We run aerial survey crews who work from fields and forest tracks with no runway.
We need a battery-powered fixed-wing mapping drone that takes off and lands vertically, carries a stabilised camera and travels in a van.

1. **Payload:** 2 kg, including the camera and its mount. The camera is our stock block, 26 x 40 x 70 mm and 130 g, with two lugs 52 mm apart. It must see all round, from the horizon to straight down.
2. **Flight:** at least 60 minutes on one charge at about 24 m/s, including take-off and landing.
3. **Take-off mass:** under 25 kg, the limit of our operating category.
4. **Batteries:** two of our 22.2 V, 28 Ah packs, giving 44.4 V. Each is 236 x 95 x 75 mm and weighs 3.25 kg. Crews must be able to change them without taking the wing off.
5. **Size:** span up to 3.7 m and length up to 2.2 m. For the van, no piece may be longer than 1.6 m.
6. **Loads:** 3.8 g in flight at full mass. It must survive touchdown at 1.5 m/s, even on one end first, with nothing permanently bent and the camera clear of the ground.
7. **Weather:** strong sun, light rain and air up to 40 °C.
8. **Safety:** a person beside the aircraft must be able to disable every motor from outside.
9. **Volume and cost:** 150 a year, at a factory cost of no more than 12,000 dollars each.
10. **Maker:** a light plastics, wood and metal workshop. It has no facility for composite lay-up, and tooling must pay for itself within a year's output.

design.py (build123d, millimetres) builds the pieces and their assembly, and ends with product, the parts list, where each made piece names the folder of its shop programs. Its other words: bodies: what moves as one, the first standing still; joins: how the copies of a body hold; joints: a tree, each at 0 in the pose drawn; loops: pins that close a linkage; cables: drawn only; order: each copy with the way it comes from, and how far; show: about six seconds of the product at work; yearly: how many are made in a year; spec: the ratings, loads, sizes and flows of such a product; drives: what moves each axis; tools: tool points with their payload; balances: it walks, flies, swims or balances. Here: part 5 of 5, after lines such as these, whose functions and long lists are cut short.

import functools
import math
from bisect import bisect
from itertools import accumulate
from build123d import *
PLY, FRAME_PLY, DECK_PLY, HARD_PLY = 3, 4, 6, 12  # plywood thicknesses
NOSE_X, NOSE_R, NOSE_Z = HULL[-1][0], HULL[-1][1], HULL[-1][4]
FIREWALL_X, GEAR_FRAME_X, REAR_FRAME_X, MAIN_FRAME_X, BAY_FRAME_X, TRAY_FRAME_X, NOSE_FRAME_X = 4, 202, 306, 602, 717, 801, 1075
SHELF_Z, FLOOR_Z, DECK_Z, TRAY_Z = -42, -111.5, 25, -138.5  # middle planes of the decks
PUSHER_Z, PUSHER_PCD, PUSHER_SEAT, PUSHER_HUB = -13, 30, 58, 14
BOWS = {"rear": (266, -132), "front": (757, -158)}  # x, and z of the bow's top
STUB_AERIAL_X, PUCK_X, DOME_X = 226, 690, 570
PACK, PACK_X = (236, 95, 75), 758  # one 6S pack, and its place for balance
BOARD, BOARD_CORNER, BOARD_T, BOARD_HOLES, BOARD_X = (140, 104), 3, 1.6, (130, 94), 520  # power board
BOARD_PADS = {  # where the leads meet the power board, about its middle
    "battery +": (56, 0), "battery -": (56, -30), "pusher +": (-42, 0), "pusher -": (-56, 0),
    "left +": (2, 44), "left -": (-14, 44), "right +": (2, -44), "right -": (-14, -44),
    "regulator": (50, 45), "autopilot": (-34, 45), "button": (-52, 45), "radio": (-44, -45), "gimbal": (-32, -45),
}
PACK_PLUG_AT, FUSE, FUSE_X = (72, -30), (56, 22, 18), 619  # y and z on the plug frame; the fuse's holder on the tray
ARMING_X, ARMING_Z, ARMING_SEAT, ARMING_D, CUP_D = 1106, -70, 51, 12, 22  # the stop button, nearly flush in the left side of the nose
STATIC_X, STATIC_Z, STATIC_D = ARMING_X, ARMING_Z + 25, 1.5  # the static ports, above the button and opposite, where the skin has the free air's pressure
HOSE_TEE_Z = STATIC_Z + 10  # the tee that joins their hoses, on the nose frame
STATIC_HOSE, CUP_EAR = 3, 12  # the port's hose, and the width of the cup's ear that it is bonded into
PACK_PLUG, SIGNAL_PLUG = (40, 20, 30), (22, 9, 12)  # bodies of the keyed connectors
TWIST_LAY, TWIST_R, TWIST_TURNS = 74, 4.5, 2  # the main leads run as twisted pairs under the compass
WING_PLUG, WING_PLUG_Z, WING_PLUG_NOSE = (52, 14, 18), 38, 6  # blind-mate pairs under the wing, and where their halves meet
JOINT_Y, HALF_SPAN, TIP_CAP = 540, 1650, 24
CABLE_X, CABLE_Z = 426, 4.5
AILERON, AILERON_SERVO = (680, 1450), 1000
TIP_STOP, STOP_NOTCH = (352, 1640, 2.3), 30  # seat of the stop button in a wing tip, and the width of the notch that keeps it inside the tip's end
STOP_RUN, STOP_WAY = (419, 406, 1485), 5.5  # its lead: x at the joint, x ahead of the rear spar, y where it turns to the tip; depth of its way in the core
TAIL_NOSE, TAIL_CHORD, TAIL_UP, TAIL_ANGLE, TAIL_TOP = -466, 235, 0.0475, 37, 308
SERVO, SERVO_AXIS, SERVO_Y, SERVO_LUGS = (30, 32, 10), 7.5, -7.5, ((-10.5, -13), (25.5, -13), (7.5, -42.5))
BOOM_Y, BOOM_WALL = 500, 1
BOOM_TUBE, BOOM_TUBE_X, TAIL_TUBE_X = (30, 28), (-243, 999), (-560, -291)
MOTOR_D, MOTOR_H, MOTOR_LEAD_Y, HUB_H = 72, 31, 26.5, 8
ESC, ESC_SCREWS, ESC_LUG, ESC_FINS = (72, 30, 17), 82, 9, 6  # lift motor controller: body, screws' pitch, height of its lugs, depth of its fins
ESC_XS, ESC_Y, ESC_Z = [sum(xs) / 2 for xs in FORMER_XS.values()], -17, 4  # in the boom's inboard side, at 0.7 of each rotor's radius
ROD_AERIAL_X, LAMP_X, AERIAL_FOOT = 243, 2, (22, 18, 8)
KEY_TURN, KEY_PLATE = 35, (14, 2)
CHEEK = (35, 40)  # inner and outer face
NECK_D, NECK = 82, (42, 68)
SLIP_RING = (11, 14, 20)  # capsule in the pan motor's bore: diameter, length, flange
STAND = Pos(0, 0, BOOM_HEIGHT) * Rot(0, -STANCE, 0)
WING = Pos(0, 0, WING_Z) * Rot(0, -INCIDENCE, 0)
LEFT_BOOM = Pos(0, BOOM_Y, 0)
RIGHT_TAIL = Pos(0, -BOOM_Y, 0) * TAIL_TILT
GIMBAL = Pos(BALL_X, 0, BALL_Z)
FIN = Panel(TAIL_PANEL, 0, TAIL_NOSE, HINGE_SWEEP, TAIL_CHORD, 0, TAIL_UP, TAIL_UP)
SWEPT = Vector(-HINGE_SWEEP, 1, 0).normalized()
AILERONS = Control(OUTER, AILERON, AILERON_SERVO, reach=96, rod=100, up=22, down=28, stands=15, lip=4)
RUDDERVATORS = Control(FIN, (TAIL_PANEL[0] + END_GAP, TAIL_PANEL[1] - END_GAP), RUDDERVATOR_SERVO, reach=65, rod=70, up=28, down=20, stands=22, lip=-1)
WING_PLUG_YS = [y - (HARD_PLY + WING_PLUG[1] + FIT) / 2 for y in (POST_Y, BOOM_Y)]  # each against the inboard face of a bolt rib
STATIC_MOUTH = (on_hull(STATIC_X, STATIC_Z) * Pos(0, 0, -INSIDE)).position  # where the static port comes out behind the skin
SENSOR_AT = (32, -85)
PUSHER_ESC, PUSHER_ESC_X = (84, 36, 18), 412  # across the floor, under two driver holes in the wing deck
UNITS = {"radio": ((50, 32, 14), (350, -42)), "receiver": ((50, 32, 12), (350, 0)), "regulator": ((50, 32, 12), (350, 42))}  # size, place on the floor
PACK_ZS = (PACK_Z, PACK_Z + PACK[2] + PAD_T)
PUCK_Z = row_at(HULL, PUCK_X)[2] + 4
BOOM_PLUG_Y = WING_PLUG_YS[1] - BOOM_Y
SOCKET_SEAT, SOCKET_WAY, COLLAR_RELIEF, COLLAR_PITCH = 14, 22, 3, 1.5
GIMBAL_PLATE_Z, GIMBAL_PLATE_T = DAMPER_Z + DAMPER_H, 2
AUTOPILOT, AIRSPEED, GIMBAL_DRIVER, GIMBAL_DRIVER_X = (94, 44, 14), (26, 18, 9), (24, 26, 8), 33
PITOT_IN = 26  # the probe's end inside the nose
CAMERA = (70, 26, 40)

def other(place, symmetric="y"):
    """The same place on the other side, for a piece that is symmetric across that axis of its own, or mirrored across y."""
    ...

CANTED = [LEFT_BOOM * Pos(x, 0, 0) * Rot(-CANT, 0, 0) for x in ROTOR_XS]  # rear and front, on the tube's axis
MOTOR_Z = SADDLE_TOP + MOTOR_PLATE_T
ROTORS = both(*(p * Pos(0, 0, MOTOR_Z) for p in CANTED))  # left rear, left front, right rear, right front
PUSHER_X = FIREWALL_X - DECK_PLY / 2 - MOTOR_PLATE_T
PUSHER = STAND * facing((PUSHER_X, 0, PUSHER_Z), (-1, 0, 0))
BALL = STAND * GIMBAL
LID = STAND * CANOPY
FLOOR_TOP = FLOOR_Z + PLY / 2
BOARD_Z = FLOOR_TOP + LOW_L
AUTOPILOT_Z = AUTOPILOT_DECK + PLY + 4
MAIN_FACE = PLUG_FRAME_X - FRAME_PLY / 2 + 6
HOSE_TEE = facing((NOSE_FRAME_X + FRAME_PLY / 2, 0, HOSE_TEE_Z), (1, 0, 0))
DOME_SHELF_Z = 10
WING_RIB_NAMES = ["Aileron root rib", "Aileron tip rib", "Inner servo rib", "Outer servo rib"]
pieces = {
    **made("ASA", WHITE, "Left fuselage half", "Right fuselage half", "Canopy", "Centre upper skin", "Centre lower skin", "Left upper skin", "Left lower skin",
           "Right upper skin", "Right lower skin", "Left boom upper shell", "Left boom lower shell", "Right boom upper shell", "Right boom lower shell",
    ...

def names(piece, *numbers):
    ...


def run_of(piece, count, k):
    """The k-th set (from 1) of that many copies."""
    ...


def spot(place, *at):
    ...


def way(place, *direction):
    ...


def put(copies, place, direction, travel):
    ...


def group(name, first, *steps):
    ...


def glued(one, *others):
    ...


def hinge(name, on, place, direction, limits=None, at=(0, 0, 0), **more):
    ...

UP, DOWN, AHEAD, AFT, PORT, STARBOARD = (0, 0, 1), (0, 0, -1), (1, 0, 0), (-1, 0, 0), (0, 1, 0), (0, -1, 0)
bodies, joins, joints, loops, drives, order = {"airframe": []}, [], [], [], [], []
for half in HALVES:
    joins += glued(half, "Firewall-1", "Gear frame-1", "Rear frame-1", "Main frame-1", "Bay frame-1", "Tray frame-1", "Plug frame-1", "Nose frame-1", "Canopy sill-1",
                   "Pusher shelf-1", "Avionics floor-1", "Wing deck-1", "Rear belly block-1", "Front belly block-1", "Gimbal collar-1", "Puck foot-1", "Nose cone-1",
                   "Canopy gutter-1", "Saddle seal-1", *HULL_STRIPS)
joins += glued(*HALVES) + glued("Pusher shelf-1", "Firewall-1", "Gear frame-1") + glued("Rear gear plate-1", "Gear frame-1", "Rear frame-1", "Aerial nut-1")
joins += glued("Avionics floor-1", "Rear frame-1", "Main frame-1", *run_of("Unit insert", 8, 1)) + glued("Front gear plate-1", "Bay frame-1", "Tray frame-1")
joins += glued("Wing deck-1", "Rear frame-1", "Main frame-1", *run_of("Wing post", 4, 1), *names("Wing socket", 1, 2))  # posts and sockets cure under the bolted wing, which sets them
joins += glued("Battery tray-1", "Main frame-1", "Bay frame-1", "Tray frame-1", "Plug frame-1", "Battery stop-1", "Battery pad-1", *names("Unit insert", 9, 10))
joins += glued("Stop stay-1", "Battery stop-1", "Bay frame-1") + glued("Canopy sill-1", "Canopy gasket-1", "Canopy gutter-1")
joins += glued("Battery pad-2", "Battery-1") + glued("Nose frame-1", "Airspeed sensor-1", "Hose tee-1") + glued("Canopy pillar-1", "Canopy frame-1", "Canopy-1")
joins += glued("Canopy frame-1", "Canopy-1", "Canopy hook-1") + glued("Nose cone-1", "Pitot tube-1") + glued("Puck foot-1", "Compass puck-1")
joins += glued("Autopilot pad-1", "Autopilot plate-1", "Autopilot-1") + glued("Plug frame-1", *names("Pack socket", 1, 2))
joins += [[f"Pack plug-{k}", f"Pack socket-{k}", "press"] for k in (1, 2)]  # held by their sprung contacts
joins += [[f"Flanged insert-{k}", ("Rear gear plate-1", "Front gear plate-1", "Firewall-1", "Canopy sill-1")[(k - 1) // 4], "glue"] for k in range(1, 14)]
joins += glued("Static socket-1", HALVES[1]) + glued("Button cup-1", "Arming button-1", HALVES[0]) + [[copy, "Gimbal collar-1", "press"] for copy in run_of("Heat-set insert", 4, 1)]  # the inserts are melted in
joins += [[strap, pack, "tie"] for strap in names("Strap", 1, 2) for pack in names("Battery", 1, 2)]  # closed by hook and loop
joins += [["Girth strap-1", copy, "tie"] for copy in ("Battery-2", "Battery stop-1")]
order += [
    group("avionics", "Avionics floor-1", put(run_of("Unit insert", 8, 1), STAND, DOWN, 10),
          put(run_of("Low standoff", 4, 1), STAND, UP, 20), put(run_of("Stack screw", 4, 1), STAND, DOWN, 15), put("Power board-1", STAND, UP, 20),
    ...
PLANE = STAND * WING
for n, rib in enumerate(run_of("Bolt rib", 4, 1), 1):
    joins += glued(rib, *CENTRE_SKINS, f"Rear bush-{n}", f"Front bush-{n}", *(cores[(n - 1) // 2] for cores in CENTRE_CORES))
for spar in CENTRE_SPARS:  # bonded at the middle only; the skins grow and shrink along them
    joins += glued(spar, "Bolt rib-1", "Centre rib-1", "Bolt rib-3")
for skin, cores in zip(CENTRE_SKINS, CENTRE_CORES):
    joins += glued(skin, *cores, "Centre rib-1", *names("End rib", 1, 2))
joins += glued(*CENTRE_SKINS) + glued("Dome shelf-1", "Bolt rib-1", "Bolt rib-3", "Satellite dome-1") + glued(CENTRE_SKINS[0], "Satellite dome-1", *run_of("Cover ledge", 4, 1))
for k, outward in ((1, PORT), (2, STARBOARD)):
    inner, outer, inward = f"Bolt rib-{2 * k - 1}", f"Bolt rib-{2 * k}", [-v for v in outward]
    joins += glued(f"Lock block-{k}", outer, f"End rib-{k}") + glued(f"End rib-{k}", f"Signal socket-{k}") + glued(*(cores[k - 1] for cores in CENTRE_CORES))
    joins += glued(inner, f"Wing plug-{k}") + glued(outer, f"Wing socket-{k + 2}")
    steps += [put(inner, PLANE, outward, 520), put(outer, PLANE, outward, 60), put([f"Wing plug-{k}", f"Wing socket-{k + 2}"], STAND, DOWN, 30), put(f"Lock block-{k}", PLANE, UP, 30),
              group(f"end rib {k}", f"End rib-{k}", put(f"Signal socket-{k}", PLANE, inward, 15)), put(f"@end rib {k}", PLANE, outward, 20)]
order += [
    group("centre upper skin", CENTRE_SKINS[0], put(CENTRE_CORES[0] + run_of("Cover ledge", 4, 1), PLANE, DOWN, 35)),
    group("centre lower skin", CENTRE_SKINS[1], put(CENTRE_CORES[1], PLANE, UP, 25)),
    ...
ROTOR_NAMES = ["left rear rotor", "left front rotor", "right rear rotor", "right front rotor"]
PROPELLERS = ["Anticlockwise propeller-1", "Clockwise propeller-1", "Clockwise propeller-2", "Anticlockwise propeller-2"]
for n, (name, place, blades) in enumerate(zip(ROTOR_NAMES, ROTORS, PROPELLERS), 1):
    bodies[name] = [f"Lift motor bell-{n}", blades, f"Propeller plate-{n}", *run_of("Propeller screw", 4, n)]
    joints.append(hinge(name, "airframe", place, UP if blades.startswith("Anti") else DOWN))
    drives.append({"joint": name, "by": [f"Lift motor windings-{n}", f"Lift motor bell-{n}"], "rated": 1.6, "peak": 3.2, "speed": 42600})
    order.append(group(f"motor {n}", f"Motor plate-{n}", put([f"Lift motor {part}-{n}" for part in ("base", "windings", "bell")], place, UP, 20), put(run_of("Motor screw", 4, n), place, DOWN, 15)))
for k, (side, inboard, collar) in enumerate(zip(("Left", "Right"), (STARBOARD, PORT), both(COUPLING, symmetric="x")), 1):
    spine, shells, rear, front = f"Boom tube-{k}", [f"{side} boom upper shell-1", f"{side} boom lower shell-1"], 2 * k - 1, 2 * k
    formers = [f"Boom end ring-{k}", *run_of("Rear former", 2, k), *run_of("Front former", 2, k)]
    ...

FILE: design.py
# ---- control surfaces
def control_surface(n, name, control, panel, mirrored, skin, tray, rib, tape, rod, fixed_skin):
    """Bodies, joints and joins of one surface with its linkage; gives the steps that hang it on its panel."""

    def seen(place):
        return STAND * (other(panel * place) if mirrored else panel * place)

    axis, side = PORT, STARBOARD if mirrored else PORT
    pivot, servo, surface = seen(control.hinge), seen(control.servo), seen(control.surface)
    (turn, near, far), balls = control.linkage(control.stands), run_of("Link ball", 2, n)
    ends = [round(control.linkage(angle)[0] - turn, 1) for angle in (-control.down, control.up)]
    screws, eyes, nuts = (run_of(piece, 2, n) for piece in ("Ball screw", "Link eye", "Rod nut"))
    bodies[f"{name} servo"] = [f"Servo arm-{n}", balls[0], screws[0]]
    bodies[name] = [skin, tray, rib, f"Horn-{n}", balls[1], screws[1]]
    bodies[f"{name} rod"] = [rod, *eyes, *nuts]
    joints.append(hinge(f"{name} servo", "airframe", servo, axis, ends))
    joints.append(hinge(name, "airframe", pivot, axis, [-control.down - control.stands, control.up - control.stands], flexes=tape))
    joints.append(hinge(f"{name} rod", f"{name} servo", pivot, axis, at=near))
    loops.append({"between": [f"{name} rod", name], "at": spot(pivot, *far), "axis": way(pivot, *axis)})
    drives.append({"joint": f"{name} servo", "by": [f"Servo case-{n}", f"Servo arm-{n}"], "rated": 0.4, "peak": 1.1, "speed": 400})
    joins.extend(glued(skin, tray, f"Horn-{n}", tape) + glued(rib, skin, tray, f"Horn-{n}") + glued(tape, fixed_skin))
    return [
        group(f"{name} body", skin, put(rib, surface, DOWN, 20), put(tray, surface, DOWN, 30), put(f"Horn-{n}", surface, DOWN, 30)),
        group(f"{name} drive", f"Servo cover-{n}", put([f"Servo case-{n}", f"Servo arm-{n}"], servo, UP, 30), put(run_of("Servo screw", 3, n), servo, DOWN, 12)),
        group(f"{name} link", rod, *[put(copies, seen(end), DOWN, 15) for end, nut, eye, ball in zip(control.places()["links"], nuts, eyes, balls) for copies in (nut, [eye, ball])]),
        put(f"@{name} body", surface, UP, 50), put(f"@{name} drive", servo, DOWN, 25), put(run_of("Cover screw", 4, n), servo, DOWN, 12),
        put(f"@{name} link", pivot, side, 15), put(screws, pivot, side, 15),
    ]


# ---- tail
for k, (side, boom) in enumerate((("Right", 2), ("Left", 1)), 1):
    fin = STAND * (other(RIGHT_TAIL) if k == 2 else RIGHT_TAIL)
    inward = (0, 1 if k == 1 else -1, 0)
    upward = (SWEPT.X, inward[1] * SWEPT.Y, 0)
    downward = [-v for v in upward]
    skins, ribs, pins = [f"{side} tail outer skin-1", f"{side} tail inner skin-1"], run_of("Tail rib", 5, k), run_of("Tail pin", 2, k)
    pod, top, spar, web, tape = f"{side} tail pod-1", f"{side} tail top-1", f"Tail spar-{k}", f"Tail web-{k}", f"Ruddervator hinge-{k}"
    for rib in ribs:
        joins += glued(rib, *skins)
    for strip in run_of("Tail nose strip", 2, k):
        joins += glued(strip, *skins)
    joins += glued(spar, ribs[0])  # bonded at its root only
    joins += glued(*skins) + glued(web, *skins) + glued(f"Servo frame-{k + 2}", *ribs[1:3]) + glued(pod, spar, pins[0], ribs[0], f"Tail tube-{boom}")
    joins += glued(top, pins[1], ribs[-1]) + glued(f"Coupling spigot-{boom}", f"Tail tube-{boom}", f"Tail plug-{boom}")  # the spigots cure in the booms' sockets, which sets their slots
    order += [
        group(f"{side.lower()} outer skin", skins[0], put(tape, fin, DOWN, 15)),
        group(f"spigot {boom}", f"Coupling spigot-{boom}", put(f"Tail plug-{boom}", STAND, AHEAD, 40)),
        group(f"{side.lower()} tail", spar,
              put(ribs[1], fin, downward, 80), put(ribs[0], fin, downward, 30), put(f"Servo frame-{k + 2}", fin, DOWN, 25),
              *[put(rib, fin, upward, 400) for rib in ribs[2:]], put(web, fin, AFT, 20), put(pins[0], fin, downward, 40), put(pins[1], fin, upward, 40),
              put(skins[1], fin, DOWN, 30), put(run_of("Tail nose strip", 2, k), fin, UP, 15),
              put(f"@{side.lower()} outer skin", fin, UP, 30), put(pod, fin, downward, 30), put(top, fin, upward, 30),
              *control_surface(k + 2, f"{side.lower()} ruddervator", RUDDERVATORS, RIGHT_TAIL, k == 2, f"Ruddervator skin-{k}", f"{side} ruddervator tray-1",
                               f"Ruddervator horn rib-{k}", tape, f"Ruddervator rod-{k}", skins[0]),
              put(f"Tail tube-{boom}", STAND, AHEAD, 120), put(f"Coupling nut-{boom}", STAND, AHEAD, 30), put(f"@spigot {boom}", STAND, AHEAD, 90)),
    ]
joins += glued("Left tail top-1", "Tail joiner-1", "Tail pin-5")
order += [
    group("tail", "@left tail", put(["Tail joiner-1", "Tail pin-5"], STAND, STARBOARD, 70), put("@right tail", STAND, STARBOARD, 70), put("Tail thumb screw-1", STAND, UP, 25)),
    put("@tail", STAND, AFT, 60),
]

# ---- outer wings
for k, (side, outward, inward) in enumerate((("Left", PORT, STARBOARD), ("Right", STARBOARD, PORT)), 1):
    skins, cores = ([f"{side} {half} {piece}-1" for half in ("upper", "lower")] for piece in ("skin", "core"))
    root, ribs, web = f"Root rib-{k}", [f"{rib}-{k}" for rib in WING_RIB_NAMES], f"Aileron web-{k}"
    main, rear, tape = f"Outer main spar-{k}", f"Outer rear spar-{k}", f"Aileron hinge-{k}"
    for skin, core in zip(skins, cores):
        joins += glued(skin, core, root, web, *ribs[:2], f"{side} wing tip-1")
    for rib in ribs[2:]:
        joins += glued(rib, skins[1], cores[0], f"Servo frame-{k}")
    joins += glued(f"{side} wing tip-1", f"Stop button-{k}")
    # joiners, tongue and plug cure with the panel home on the centre wing, which sets them in line; the spars are bonded at the root only
    joins += glued(root, main, rear, f"Lock tongue-{k}", f"Signal plug-{k}") + glued(main, f"Main joiner-{k}") + glued(rear, f"Rear joiner-{k}") + glued(*skins) + glued(*cores)
    order += [
        group(f"{side.lower()} upper skin", skins[0], put([tape, cores[0]], PLANE, DOWN, 35)),
        group(f"{side.lower()} lower skin", skins[1], put(cores[1], PLANE, UP, 25), put(ribs, PLANE, UP, 25), put([f"Servo frame-{k}", web], PLANE, UP, 25)),
        group(f"root rib {k}", root, put([f"Lock tongue-{k}", f"Signal plug-{k}"], PLANE, outward, 45)),
        group(f"{side.lower()} wing", rear,
              put(f"@root rib {k}", PLANE, inward, 30), put(main, PLANE, inward, 420), put([f"Main joiner-{k}", f"Rear joiner-{k}"], PLANE, inward, 320),
              put(f"@{side.lower()} lower skin", PLANE, DOWN, 35), put(f"{side} wing tip-1", PLANE, UP, 25), put(f"@{side.lower()} upper skin", PLANE, UP, 45),
              put(f"Stop button-{k}", PLANE, outward, 25),
              *control_surface(k, f"{side.lower()} aileron", AILERONS, WING, k == 2, f"Aileron skin-{k}", f"{side} aileron tray-1",
                               f"Aileron horn rib-{k}", tape, f"Aileron rod-{k}", skins[0])),
        put(f"@{side.lower()} wing", PLANE, outward, 320), put(f"Lock screw-{k}", PLANE, UP, 35),
    ]

# ---- camera ball
bodies["pan"] = ["Yoke-1", "Pan rotor-1", "Slip ring rotor-1", *run_of("Pan rotor screw", 4, 1), "Tilt stator-1", *run_of("Tilt stator screw", 4, 1), "Tilt axle-1", "Bearing inner ring-1",
                 *run_of("Axle screw", 4, 1), *names("Side cover", 1, 2), *run_of("Side cover screw", 12, 1)]
bodies["tilt"] = ["Ball body-1", "Ball face-1", "Window-1", "Camera-1", "Tilt rotor-1", "Bearing seat-1", "Bearing outer ring-1", *run_of("Tilt rotor screw", 4, 1),
                  *run_of("Face screw", 4, 1), *names("Camera screw", 1, 2)]
joints += [hinge("pan", "airframe", BALL, UP), hinge("tilt", "pan", BALL, PORT, [-30, 90])]
drives += [{"joint": "pan", "by": ["Pan stator-1", "Pan rotor-1"], "rated": 0.15, "peak": 0.25, "speed": 120},
           {"joint": "tilt", "by": ["Tilt stator-1", "Tilt rotor-1"], "rated": 0.08, "peak": 0.12, "speed": 120}]
joins += glued("Ball face-1", "Window-1") + glued("Gimbal plate-1", "Gimbal controller-1", "Slip ring stator-1") + glued("Pan rotor-1", "Slip ring rotor-1")
joins += glued("Bearing seat-1", "Ball body-1", "Bearing outer ring-1") + glued("Bearing inner ring-1", "Tilt axle-1")  # the rings with a retaining compound that can be undone
order += [
    group("face", "Ball face-1", put("Window-1", BALL, AHEAD, 10), put("Camera-1", BALL, AFT, 40), put(names("Camera screw", 1, 2), BALL, AFT, 80)),
    group("ball", "Ball body-1", put(["Tilt stator-1", "Tilt rotor-1"], BALL, PORT, 25), put(run_of("Tilt rotor screw", 4, 1), BALL, STARBOARD, 65),
          put("Bearing seat-1", BALL, STARBOARD, 15), put(["Bearing inner ring-1", "Bearing outer ring-1"], BALL, STARBOARD, 15),
          put("@face", BALL, AHEAD, 70), put(run_of("Face screw", 4, 1), BALL, AHEAD, 30)),
    group("head", "Yoke-1", put(["Pan stator-1", "Pan rotor-1"], BALL, UP, 15), put(run_of("Pan rotor screw", 4, 1), BALL, DOWN, 120), put("@ball", BALL, DOWN, 110),
          put(run_of("Tilt stator screw", 4, 1), BALL, PORT, 15), put("Tilt axle-1", BALL, STARBOARD, 20), put(run_of("Axle screw", 4, 1), BALL, STARBOARD, 15),
          put("Side cover-1", BALL, PORT, 15), put(run_of("Side cover screw", 6, 1), BALL, PORT, 15),
          put("Side cover-2", BALL, STARBOARD, 15), put(run_of("Side cover screw", 6, 2), BALL, STARBOARD, 15)),
    put("Gimbal plate-1", BALL, UP, 200), put(run_of("Damper screw", 4, 1), BALL, UP, 200), put("@head", BALL, DOWN, 45),
    put(run_of("Pan stator screw", 4, 1), BALL, UP, 200), put(["Slip ring stator-1", "Slip ring rotor-1"], BALL, UP, 200), put("Gimbal controller-1", BALL, UP, 200),
]

# ---- packs, canopy and propellers
bodies["pusher"] = ["Pusher bell-1", "Pusher propeller-1", "Propeller washer-1", "Propeller nut-1"]
joints.append(hinge("pusher", "airframe", PUSHER, DOWN))
drives.append({"joint": "pusher", "by": ["Pusher windings-1", "Pusher bell-1"], "rated": 1.2, "peak": 2.5, "speed": 48000})
order += [
    group("lower pack", "Battery-1", put("Battery pad-2", STAND, UP, 10)),
    {"put": ["@lower pack"], "path": [way(STAND, 0, 0, 30), way(STAND, 140, 0, 0), way(STAND, 0, 0, 200)]},
    {"put": ["Battery-2"], "path": [way(STAND, 140, 0, 0), way(STAND, 0, 0, 150)]},
    {"put": names("Strap", 1, 2), "in_place": "threaded"}, {"put": ["Girth strap-1"], "in_place": "threaded"},
    *[{"put": [f"Pack plug-{k}"], "path": [way(STAND, 20, 0, 0), way(STAND, 0, y, 0), way(STAND, 0, 0, 120)]} for k, y in ((1, -30), (2, 30))],
    group("canopy", "Canopy frame-1", put("Canopy hook-1", LID, AFT, 40), put("Canopy pillar-1", LID, UP, 10), put("Canopy-1", LID, UP, 30)),
    {"put": ["@canopy"], "path": [way(LID, 27, 0, 0), way(LID, 0, 0, 60)]}, put("Canopy screw-1", LID, UP, 60),
    put("Pusher propeller-1", PUSHER, UP, 40), put("Propeller washer-1", PUSHER, UP, 25), put("Propeller nut-1", PUSHER, UP, 25),
]
for n, (place, blades) in enumerate(zip(ROTORS, PROPELLERS), 1):
    order += [put(blades, place, UP, 20), put(f"Propeller plate-{n}", place, UP, 15), put(run_of("Propeller screw", 4, n), place, UP, 20)]


# ---- cables
def lead(d, colour, *corners, on=()):
    """A cable along straights between these corners, bent round at each; on: the body of each corner, if not the airframe."""
    points = [Vector(c) for c in corners]
    legs = [b - a for a, b in zip(points, points[1:])]
    wanted = [0, *(4.5 * d * math.tan(math.radians(a.get_angle(b)) / 2) for a, b in zip(legs, legs[1:])), 0]
    room = [min(1, (leg.length - 0.5) / max(a + b, 1e-6)) for leg, a, b in zip(legs, wanted, wanted[1:])]
    back = [0, *(t * min(a, b) for t, a, b in zip(wanted[1:], room, room[1:])), 0]
    through = []
    for k, leg in enumerate(legs):
        along = leg.normalized()
        for j, p in ((k, points[k] + along * back[k]), (k + 1, points[k + 1] - along * back[k + 1])):
            through.append([on[j] if on else "airframe", [round(v, 2) for v in p], [round(v, 4) for v in along]])
    return {"d": d, "finish": f"{colour} rubber", "through": through}


def at(place, *points, side=1):
    """Points of that place on the standing aircraft; side -1 gives their like on the other side."""
    return [(STAND * Pos(p.X, side * p.Y, p.Z)).position for p in ((place * Pos(*q)).position for q in points)]


def pad(name, rise):
    """From a pad of the power board straight up."""
    x, y = BOARD_PADS[name]
    return at(Pos(BOARD_X + x, y, BOARD_Z + BOARD_T), (0, 0, 0), (0, 0, rise))


def port(x, y, rise):
    """From a socket of the autopilot straight up."""
    return at(Pos(BOARD_X + x, y, AUTOPILOT_Z + AUTOPILOT[2] - 4), (0, 0, 0), (0, 0, rise))


def lid(unit, dx, dy, rise):
    size, (x, y) = UNITS[unit]
    return at(Pos(x + dx, y + dy, FLOOR_TOP + size[2]), (0, 0, 0), (0, 0, rise))


def under_wing(x, drop, side=1):
    """From below into a socket on the wing deck."""
    return at(Pos(x, WING_PLUG_YS[0], WING_PLUG_Z - WING_PLUG[2]), (0, 0, -drop), (0, 0, 0), side=side)


def twisted(dz, side):
    """From that pole of a pack's socket aft, wound round its partner; the pair stands upright where it passes the bay frame."""
    back, start = MAIN_FACE - PACK_PLUG[2], BAY_FRAME_X + (TWIST_TURNS - 0.5) * TWIST_LAY
    strand = Vector(0, 0, math.copysign(TWIST_R, dz))
    turns = [Vector(start - TWIST_LAY * k / 8, 0, 0) + strand.rotate(Axis.X, -45 * k) for k in range(8 * TWIST_TURNS + 1)]
    return at(Pos(0, *PACK_PLUG_AT), (back, 0, dz), (back - 8, 0, dz), *turns, side=side)


# Rails: 44.4 V from two 6S 28 Ah packs: 89 A in the hover, and 288 A with all five motors at their peak (4 x 57 A + 60 A).
#   Each pack has its own 250 A anti-spark plug (16 mm2); behind the sockets the 250 A fuse links them in series, and the outer poles go to the power board.
#   44.4 V, fused 100 A, to each boom by two 120 A connectors (10 mm2, 114 A peak), on to each lift controller (6 mm2, limited to 57 A), three phases (4 mm2, 64 A peak) to its motor.
#   44.4 V, fused 60 A, to the pusher's controller (6 mm2, 60 A peak), three phases (4 mm2) to its motor.
#   44.4 V, fused 3 A, to the servo regulator; its 7.4 V, 10 A feeds the autopilot's servo rail, and by the signal looms the four servos (2 A stalled).
#   5 V, 2 A from the servo regulator's other output to the autopilot's second supply input.
#   12 V, 3 A from one fused converter on the board: radio 0.5 A; gimbal controller 2 A, which drives the pan and tilt motors, reads their encoders and feeds the camera.
#   5 V, 3 A from the other: autopilot, with the board's voltage and current signals; from the autopilot to receiver, compass and airspeed sensor.
#   5 V from each rear lift controller to its boom's lamp.
# Each controller takes its signal from the autopilot and brakes its motor electrically; the servos have their own position sensors.
# Video: Ethernet from the camera, which also records, by slip ring and gimbal controller to the radio.
# Stop: the buttons on the nose and both wing tips are in series; each breaks the 5 V to the enable inputs of all five controllers, whatever the autopilot does. In flight the radio's
#   motor-stop command cuts their signals. Pulling either pack's plug opens the supply.
# The supply floats, at 50.4 V at most, so nothing is earthed.
BODY, POLES = Location(), (("+", "red", 1), ("-", "black", -1))
PACK_FRONT, (PLUG_Y, PLUG_Z), ESC_TOP = PACK_X + PACK[0] / 2, PACK_PLUG_AT, FLOOR_TOP + PUSHER_ESC[2]
cables = []
for (pole, colour, side), (_, inner, _), outlet in zip(POLES, POLES[::-1], (PACK_ZS[0] + 50, PLUG_Z)):  # the lower pack plugs in on the left
    for wire, dz in ((colour, -9), (inner, 9)):
        corners = [(PACK_FRONT, 18, outlet), (945, 18, outlet), (945, PLUG_Y, PLUG_Z), (MAIN_FACE + PACK_PLUG[2], PLUG_Y, PLUG_Z)]
        cables.append(lead(8, wire, *at(Pos(0, 0, dz), *corners, side=side)))
    landing = pad(f"battery {pole}", 24.6)
    cables += [
        lead(8, colour, *twisted(-9, side), *at(BODY, (626, PLUG_Y, PLUG_Z - TWIST_R), side=side), landing[1] + Vector(way(STAND, 50, 0, 0)), *landing[::-1]),
        lead(8, inner, *twisted(9, side), *at(BODY, (617, PLUG_Y, PLUG_Z + TWIST_R), (617, 16, -60), (617, 16, TRAY_Z + PLY / 2 + FUSE[2]), side=side)),
        lead(5, colour, *pad(f"pusher {pole}", 22.4), *at(Pos(PUSHER_ESC_X + 8, 10 + 20 * side, ESC_TOP), (0, 0, 16), (0, 0, 0))),
    ]
for k in range(3):
    x, z = PUSHER_ESC_X - 16 + 4.2 * k, PUSHER_Z + 4.2 * (k - 1)
    cables.append(lead(4, "black", *at(BODY, (x, 30, ESC_TOP), (x, 30, z), (PUSHER_X, 30, z))))
SENSOR_X, SENSOR_Y = NOSE_FRAME_X - FRAME_PLY / 2 - AIRSPEED[2], SENSOR_AT[0] - AIRSPEED[1] / 2
cables += [
    lead(3, "black", *pad("autopilot", 66), *port(-25, 9, 19)[::-1]),
    lead(3, "red", *pad("regulator", 20), *at(BODY, (566, 76, -76), (400, 76, -56)), *lid("regulator", 18, 4, 32)[::-1]),
    lead(3, "red", *lid("regulator", 8, 4, 40), *at(BODY, (372, 60, -44), (440, 26, -40), (476, 30, -16)), *port(-33, 9, 27)[::-1]),
    lead(2.5, "red", *lid("regulator", -2, 4, 50), *at(BODY, (380, 66, -34), (548, 62, -30)), *port(41, 9, 28)[::-1]),  # second supply
    lead(2.5, "red", *pad("radio", 22), *at(BODY, (470, -74, -62), (345, -74, -56)), *lid("radio", -19, -3, 22)[::-1]),
    lead(2.5, "grey", *port(-33, -9, 32), *at(BODY, (420, -14, -26), (331, -39, -30)), *lid("radio", -19, 3, 25)[::-1]),
    lead(3, "black", *port(25, 9, 40), *at(BODY, (480, 0, -6), (331, 0, -36)), *lid("receiver", -19, 0, 25)[::-1]),
    lead(2, "grey", *port(-25, -9, 44), *at(BODY, (PUSHER_ESC_X - 6, -18, -10), (PUSHER_ESC_X - 6, -18, ESC_TOP))),
    lead(2, "red", *pad("button", 18), *at(BODY, (472, 68, -80), (690, 70, -66), (890, 68, -72), (1050, 6, -66), (ARMING_X, 0, ARMING_Z), (ARMING_X, ARMING_SEAT - 18, ARMING_Z))),
    lead(1.5, "red", *pad("button", 12), *at(BODY, (440, 20, -84), (PUSHER_ESC_X, 10, -82), (PUSHER_ESC_X, 10, ESC_TOP))),  # enable
    lead(3, "black", *port(25, -9, 40), *at(BODY, (620, 0, -4), (622, 0, 46), (PUCK_X, 0, 46), (PUCK_X, 0, PUCK_Z))),
    lead(2, "grey", *port(33, -9, 24), *at(BODY, (590, -80, -50), (670, -78, -80), (900, -76, -80), (1030, SENSOR_AT[0], -92), (SENSOR_X, SENSOR_AT[0], -92))),
    lead(4, "white", *at(BODY, (NOSE_X - PITOT_IN, 0, NOSE_Z), (1140, 0, NOSE_Z), (1068, -8, -80), (1068, SENSOR_Y, -80))),  # hose for the total pressure
    *(lead(STATIC_HOSE, "blue", *at(Pos(STATIC_MOUTH), (0, -2, 0), (0, -18, 0), side=side), *at(HOSE_TEE, (20, 0, 3), (7, 0, 3), side=side))
      for side in (1, -1)),  # and the static, which rises from both ports so that rain runs out
    lead(STATIC_HOSE, "blue", *at(HOSE_TEE, (0, 0, 10)),
         *at(BODY, (STATIC_X, 0, HOSE_TEE_Z), (STATIC_X, -28, HOSE_TEE_Z), (STATIC_X, -28, -91), (1068, -28, -91), (1068, SENSOR_Y, -91))),
    lead(2, "black", *lid("receiver", 16, 10, 40), *at(BODY, (CABLE_X - 22, 22, -30)), *under_wing(CABLE_X - 22, 18)),
    lead(2, "black", *at(WING, (CABLE_X + WING_PLUG[0] / 2, WING_PLUG_YS[0], -11.6), (500, 26, -11.6), (DOME_X, 0, -4), (DOME_X, 0, DOME_SHELF_Z + PLY / 2))),
    lead(2, "black", *lid("radio", -8, 8, 30), *at(BODY, (290, -24, -62), (STUB_AERIAL_X, 0, -80), (STUB_AERIAL_X, 0, BOWS["rear"][1] + 15))),
]
CONTROLLER_TOP = GIMBAL_PLATE_Z + GIMBAL_PLATE_T + GIMBAL_DRIVER[2]
for start, d, colour, z, y, side in (
    (pad("gimbal", 14) + at(BODY, (492, -70, -84), (612, -70, -88)), 2.5, "red", -92, 10, -1),
    (port(33, 9, 16) + at(BODY, (590, 82, -50), (640, 82, -70)), 2.5, "grey", -84, 8, 1),
    (lid("radio", 20, -10, 20) + at(BODY, (400, -78, -74), (612, -72, -76)), 3.5, "blue", -72, 2, -1),  # video
):
    way_in = at(GIMBAL, (-25, 62, 208 + z), (GIMBAL_DRIVER_X + 4, y, CONTROLLER_TOP + 30 - y), (GIMBAL_DRIVER_X + 4, y, CONTROLLER_TOP), side=side)
    cables.append(lead(d, colour, *start, *at(BODY, (690, 73, z), (890, 72, z), side=side), *way_in))
GROOVE, CHANNEL, RING_TOP = sum(CHEEK) / 2, NECK[1] - 2.5, GIMBAL_PLATE_Z + GIMBAL_PLATE_T + 2
cables.append(lead(1.5, "black", *at(GIMBAL, (GIMBAL_DRIVER_X, -GIMBAL_DRIVER[1] / 2, 98), (GIMBAL_DRIVER_X, -35, 98), (GIMBAL_DRIVER_X - 6, -35, 86), (14, -18.2, 87))))
for k, end in ((1, [(0, 45, 4.4), (0, CHEEK[0], 4.4)]), (-1, [(0, -45, 0), (0, -38, 0), (0, -CAMERA[1] / 2 - 2, 0), (0, -CAMERA[1] / 2, 0)])):  # fine-strand leads: tilt motor, camera
    above = [(GIMBAL_DRIVER_X - 7, k, CONTROLLER_TOP), (GIMBAL_DRIVER_X - 7, k, CONTROLLER_TOP + 8), (0, k, CONTROLLER_TOP + 8), (0, k, RING_TOP)]
    below = [(0, k, RING_TOP - SLIP_RING[1] - 6.5), (0, k, CHANNEL), (0, k * GROOVE, CHANNEL), (0, k * GROOVE, 25.5), (0, k * 45, 15), *end]
    cables += [lead(1.6, "orange", *at(GIMBAL, *above)), lead(1.6, "orange", *at(GIMBAL, *below), on=["pan"] * 7 + ["tilt"] * 2)]
for side, name in ((1, "left"), (-1, "right")):

    def there(place, *points):
        return at(place, *points, side=side)

    def along_wing(dx):
        """From the plug over the fuselage through the core to the socket over the boom."""
        return there(WING, (CABLE_X + dx, WING_PLUG_YS[0] + WING_PLUG[1] / 2, 0), (CABLE_X + dx, WING_PLUG_YS[1] - WING_PLUG[1] / 2, 0))

    def to_controller(n, start, finish):
        """From an end of the boom's plug to the rear (0) or front (1) controller; start and finish: y and z."""
        ahead, (first, last) = 2 * n - 1, ((335, 275), (465, 540))[n]
        return there(LEFT_BOOM, (CABLE_X + ahead * WING_PLUG[0] / 2, *start), (first, *start), (last, *finish), (ESC_XS[n] - ahead * ESC[0] / 2, *finish))

    for (pole, colour, k), start, finish in zip(POLES, ((-16.5, 23), (-10, 25)), ((-20.3, -3.5), (-20, 11.5))):
        cables += [
            lead(6.3, colour, *pad(f"{name} {pole}", 82 + 5 * k), *under_wing(CABLE_X + 16 + 4 * k, 36 - 5 * k, side)),
            lead(6.3, colour, *along_wing(13 * k)),
            *(lead(5, colour, *to_controller(n, start, finish)) for n in (0, 1)),
        ]
    slot, plug_side = Vector(0, 0, 1).rotate(Axis.X, -KEY_TURN), BOOM_PLUG_Y + WING_PLUG[1] / 2
    cables += [
        lead(4, "black", *port(-41, 9 * side, 20), *there(BODY, (455, 16, -27)), *under_wing(CABLE_X, 48, side)),  # two controllers and two servos
        lead(2, "red", *pad("button", 48 + 2 * side), *under_wing(CABLE_X - 6, 70 - 2 * side, side)),  # enable, and the loop through the wing tip's stop button
        lead(2, "black", *lid("radio", 14, 8 + 3 * side, 42 + 2 * side), *under_wing(CABLE_X - 14, 72 - 2 * side, side)),
        lead(4, "black", *along_wing(-6)),
        lead(2, "black", *along_wing(6)),
        *(lead(d, colour, *along_wing(dx)[:1], *there(WING, (CABLE_X + dx, 70, 0), (CABLE_X + dx, 150, 8), (CABLE_X + dx, BOOM_Y + 4, 8), (CABLE_X + dx, JOINT_Y - 20, CABLE_Z), (CABLE_X + dx, JOINT_Y - 12, CABLE_Z)))
          for d, colour, dx in ((3, "black", 0), (2, "red", 3.3))),  # aileron servo and stop button
        *(lead(2, "grey", *to_controller(n, (-12.5, 29.3), (-18.5, 15.5))) for n in (0, 1)),
        lead(2, "black", *there(LEFT_BOOM, (410, plug_side, 30), (408, 10, 29), (370, 21, 12), (330, 21, 5), (ROD_AERIAL_X + 7, 21, 5), (ROD_AERIAL_X, 16, -9), (ROD_AERIAL_X, 8.5, -14.2), (ROD_AERIAL_X, 2.5, -16))),
        lead(1.4, "white", *there(LEFT_BOOM, (ESC_XS[0] - ESC[0] / 2, -18.5, 15.5), (100, -18.5, 15.5), (70, -16.5, 4), (40, -15, -8), (22, -12, -12), (14, -5, -15.2), (LAMP_X + 6, 0, -16))),
        lead(3, "black", *there(LEFT_BOOM, (440, plug_side, 24), (440, 22 * slot.Y, 22 * slot.Z + 3), (404, 22 * slot.Y, 22 * slot.Z), (364, 7 * slot.Y, 7 * slot.Z), (320, 0, 0), (BOOM_TUBE_X[0] + SOCKET_SEAT, 0, 0))),
        lead(3, "black", *there(RIGHT_TAIL, (BOOM_TUBE_X[0] - 28, 0, 0), (TAIL_NOSE - 110, 0, 0), (FIN.nose(60) - 108, 60, 0)), *there(RIGHT_TAIL * RUDDERVATORS.servo, (16, -68, 2), (16, SERVO_Y - SERVO[1], 2))),
        lead(3, "black", *there(WING, (CABLE_X, JOINT_Y + 12, CABLE_Z), (CABLE_X, 850, CABLE_Z), (432, 925, 5)), *there(WING * AILERONS.servo, (15, SERVO_Y - SERVO[1], 3.5))),
        lead(2, "red", *there(WING, (STOP_RUN[0], JOINT_Y + 12, 4), (STOP_RUN[0], AILERON_SERVO, 4), (*STOP_RUN[1:], TIP_STOP[2]), (TIP_STOP[0], 1600, TIP_STOP[2]), (TIP_STOP[0], TIP_STOP[1] - 18, TIP_STOP[2]))),
    ]
    for z, dx in ((-6.5, -4.2), (-2.3, 0), (11, 4.2)):  # the three phases
        for place, x, ahead in zip(CANTED, ESC_XS, (-1, 1)):
            run = there(LEFT_BOOM, (x + ahead * ESC[0] / 2, -19.5, z), (x + ahead * 100, -19.5, z))
            cables.append(lead(4, "black", *run, *there(place, (-40 * ahead, -MOTOR_LEAD_Y, 2 + dx), (-ahead * dx, -MOTOR_LEAD_Y, 2 + dx), (-ahead * dx, -MOTOR_LEAD_Y, MOTOR_Z))))

SURFACES = ["left aileron servo", "right aileron servo", "right ruddervator servo", "left ruddervator servo"]
product = {
    "name": "Twin-boom VTOL fixed-wing mapping drone",
    "yearly": 150,
    "pieces": pieces,
    "bodies": bodies,
    "joins": joins,
    "joints": joints,
    "loops": loops,
    "drives": drives,
    "cables": cables,
    "order": order,
    "balances": True,
    "tools": [{"on": "Gimbal collar-1", "at": spot(BALL, 0, 0, 0), "payload_kg": 2}],  # the payload hangs on the collar, and the camera ball is part of it
    "show": [
        {"move": {name: 1440 for name in ROTOR_NAMES}, "seconds": 2, "steady": True},
        {"move": {**{name: 2160 for name in ROTOR_NAMES}, "pusher": 720, **dict(zip(SURFACES, (-50, 10, -55, -55))), "tilt": 45}, "seconds": 1.2},
        {"move": {"pusher": 1800, **dict(zip(SURFACES, (10, -50, 8, 8))), "pan": 100, "tilt": 85}, "seconds": 1.5},
        {"move": {"pusher": 2880, **dict.fromkeys(SURFACES, 0), "pan": -60, "tilt": 30}, "seconds": 1.5},
    ],
    "spec": {"grams": 20000, "size": [1967, 2 * HALF_SPAN, 658], "volts": 44.4},
}
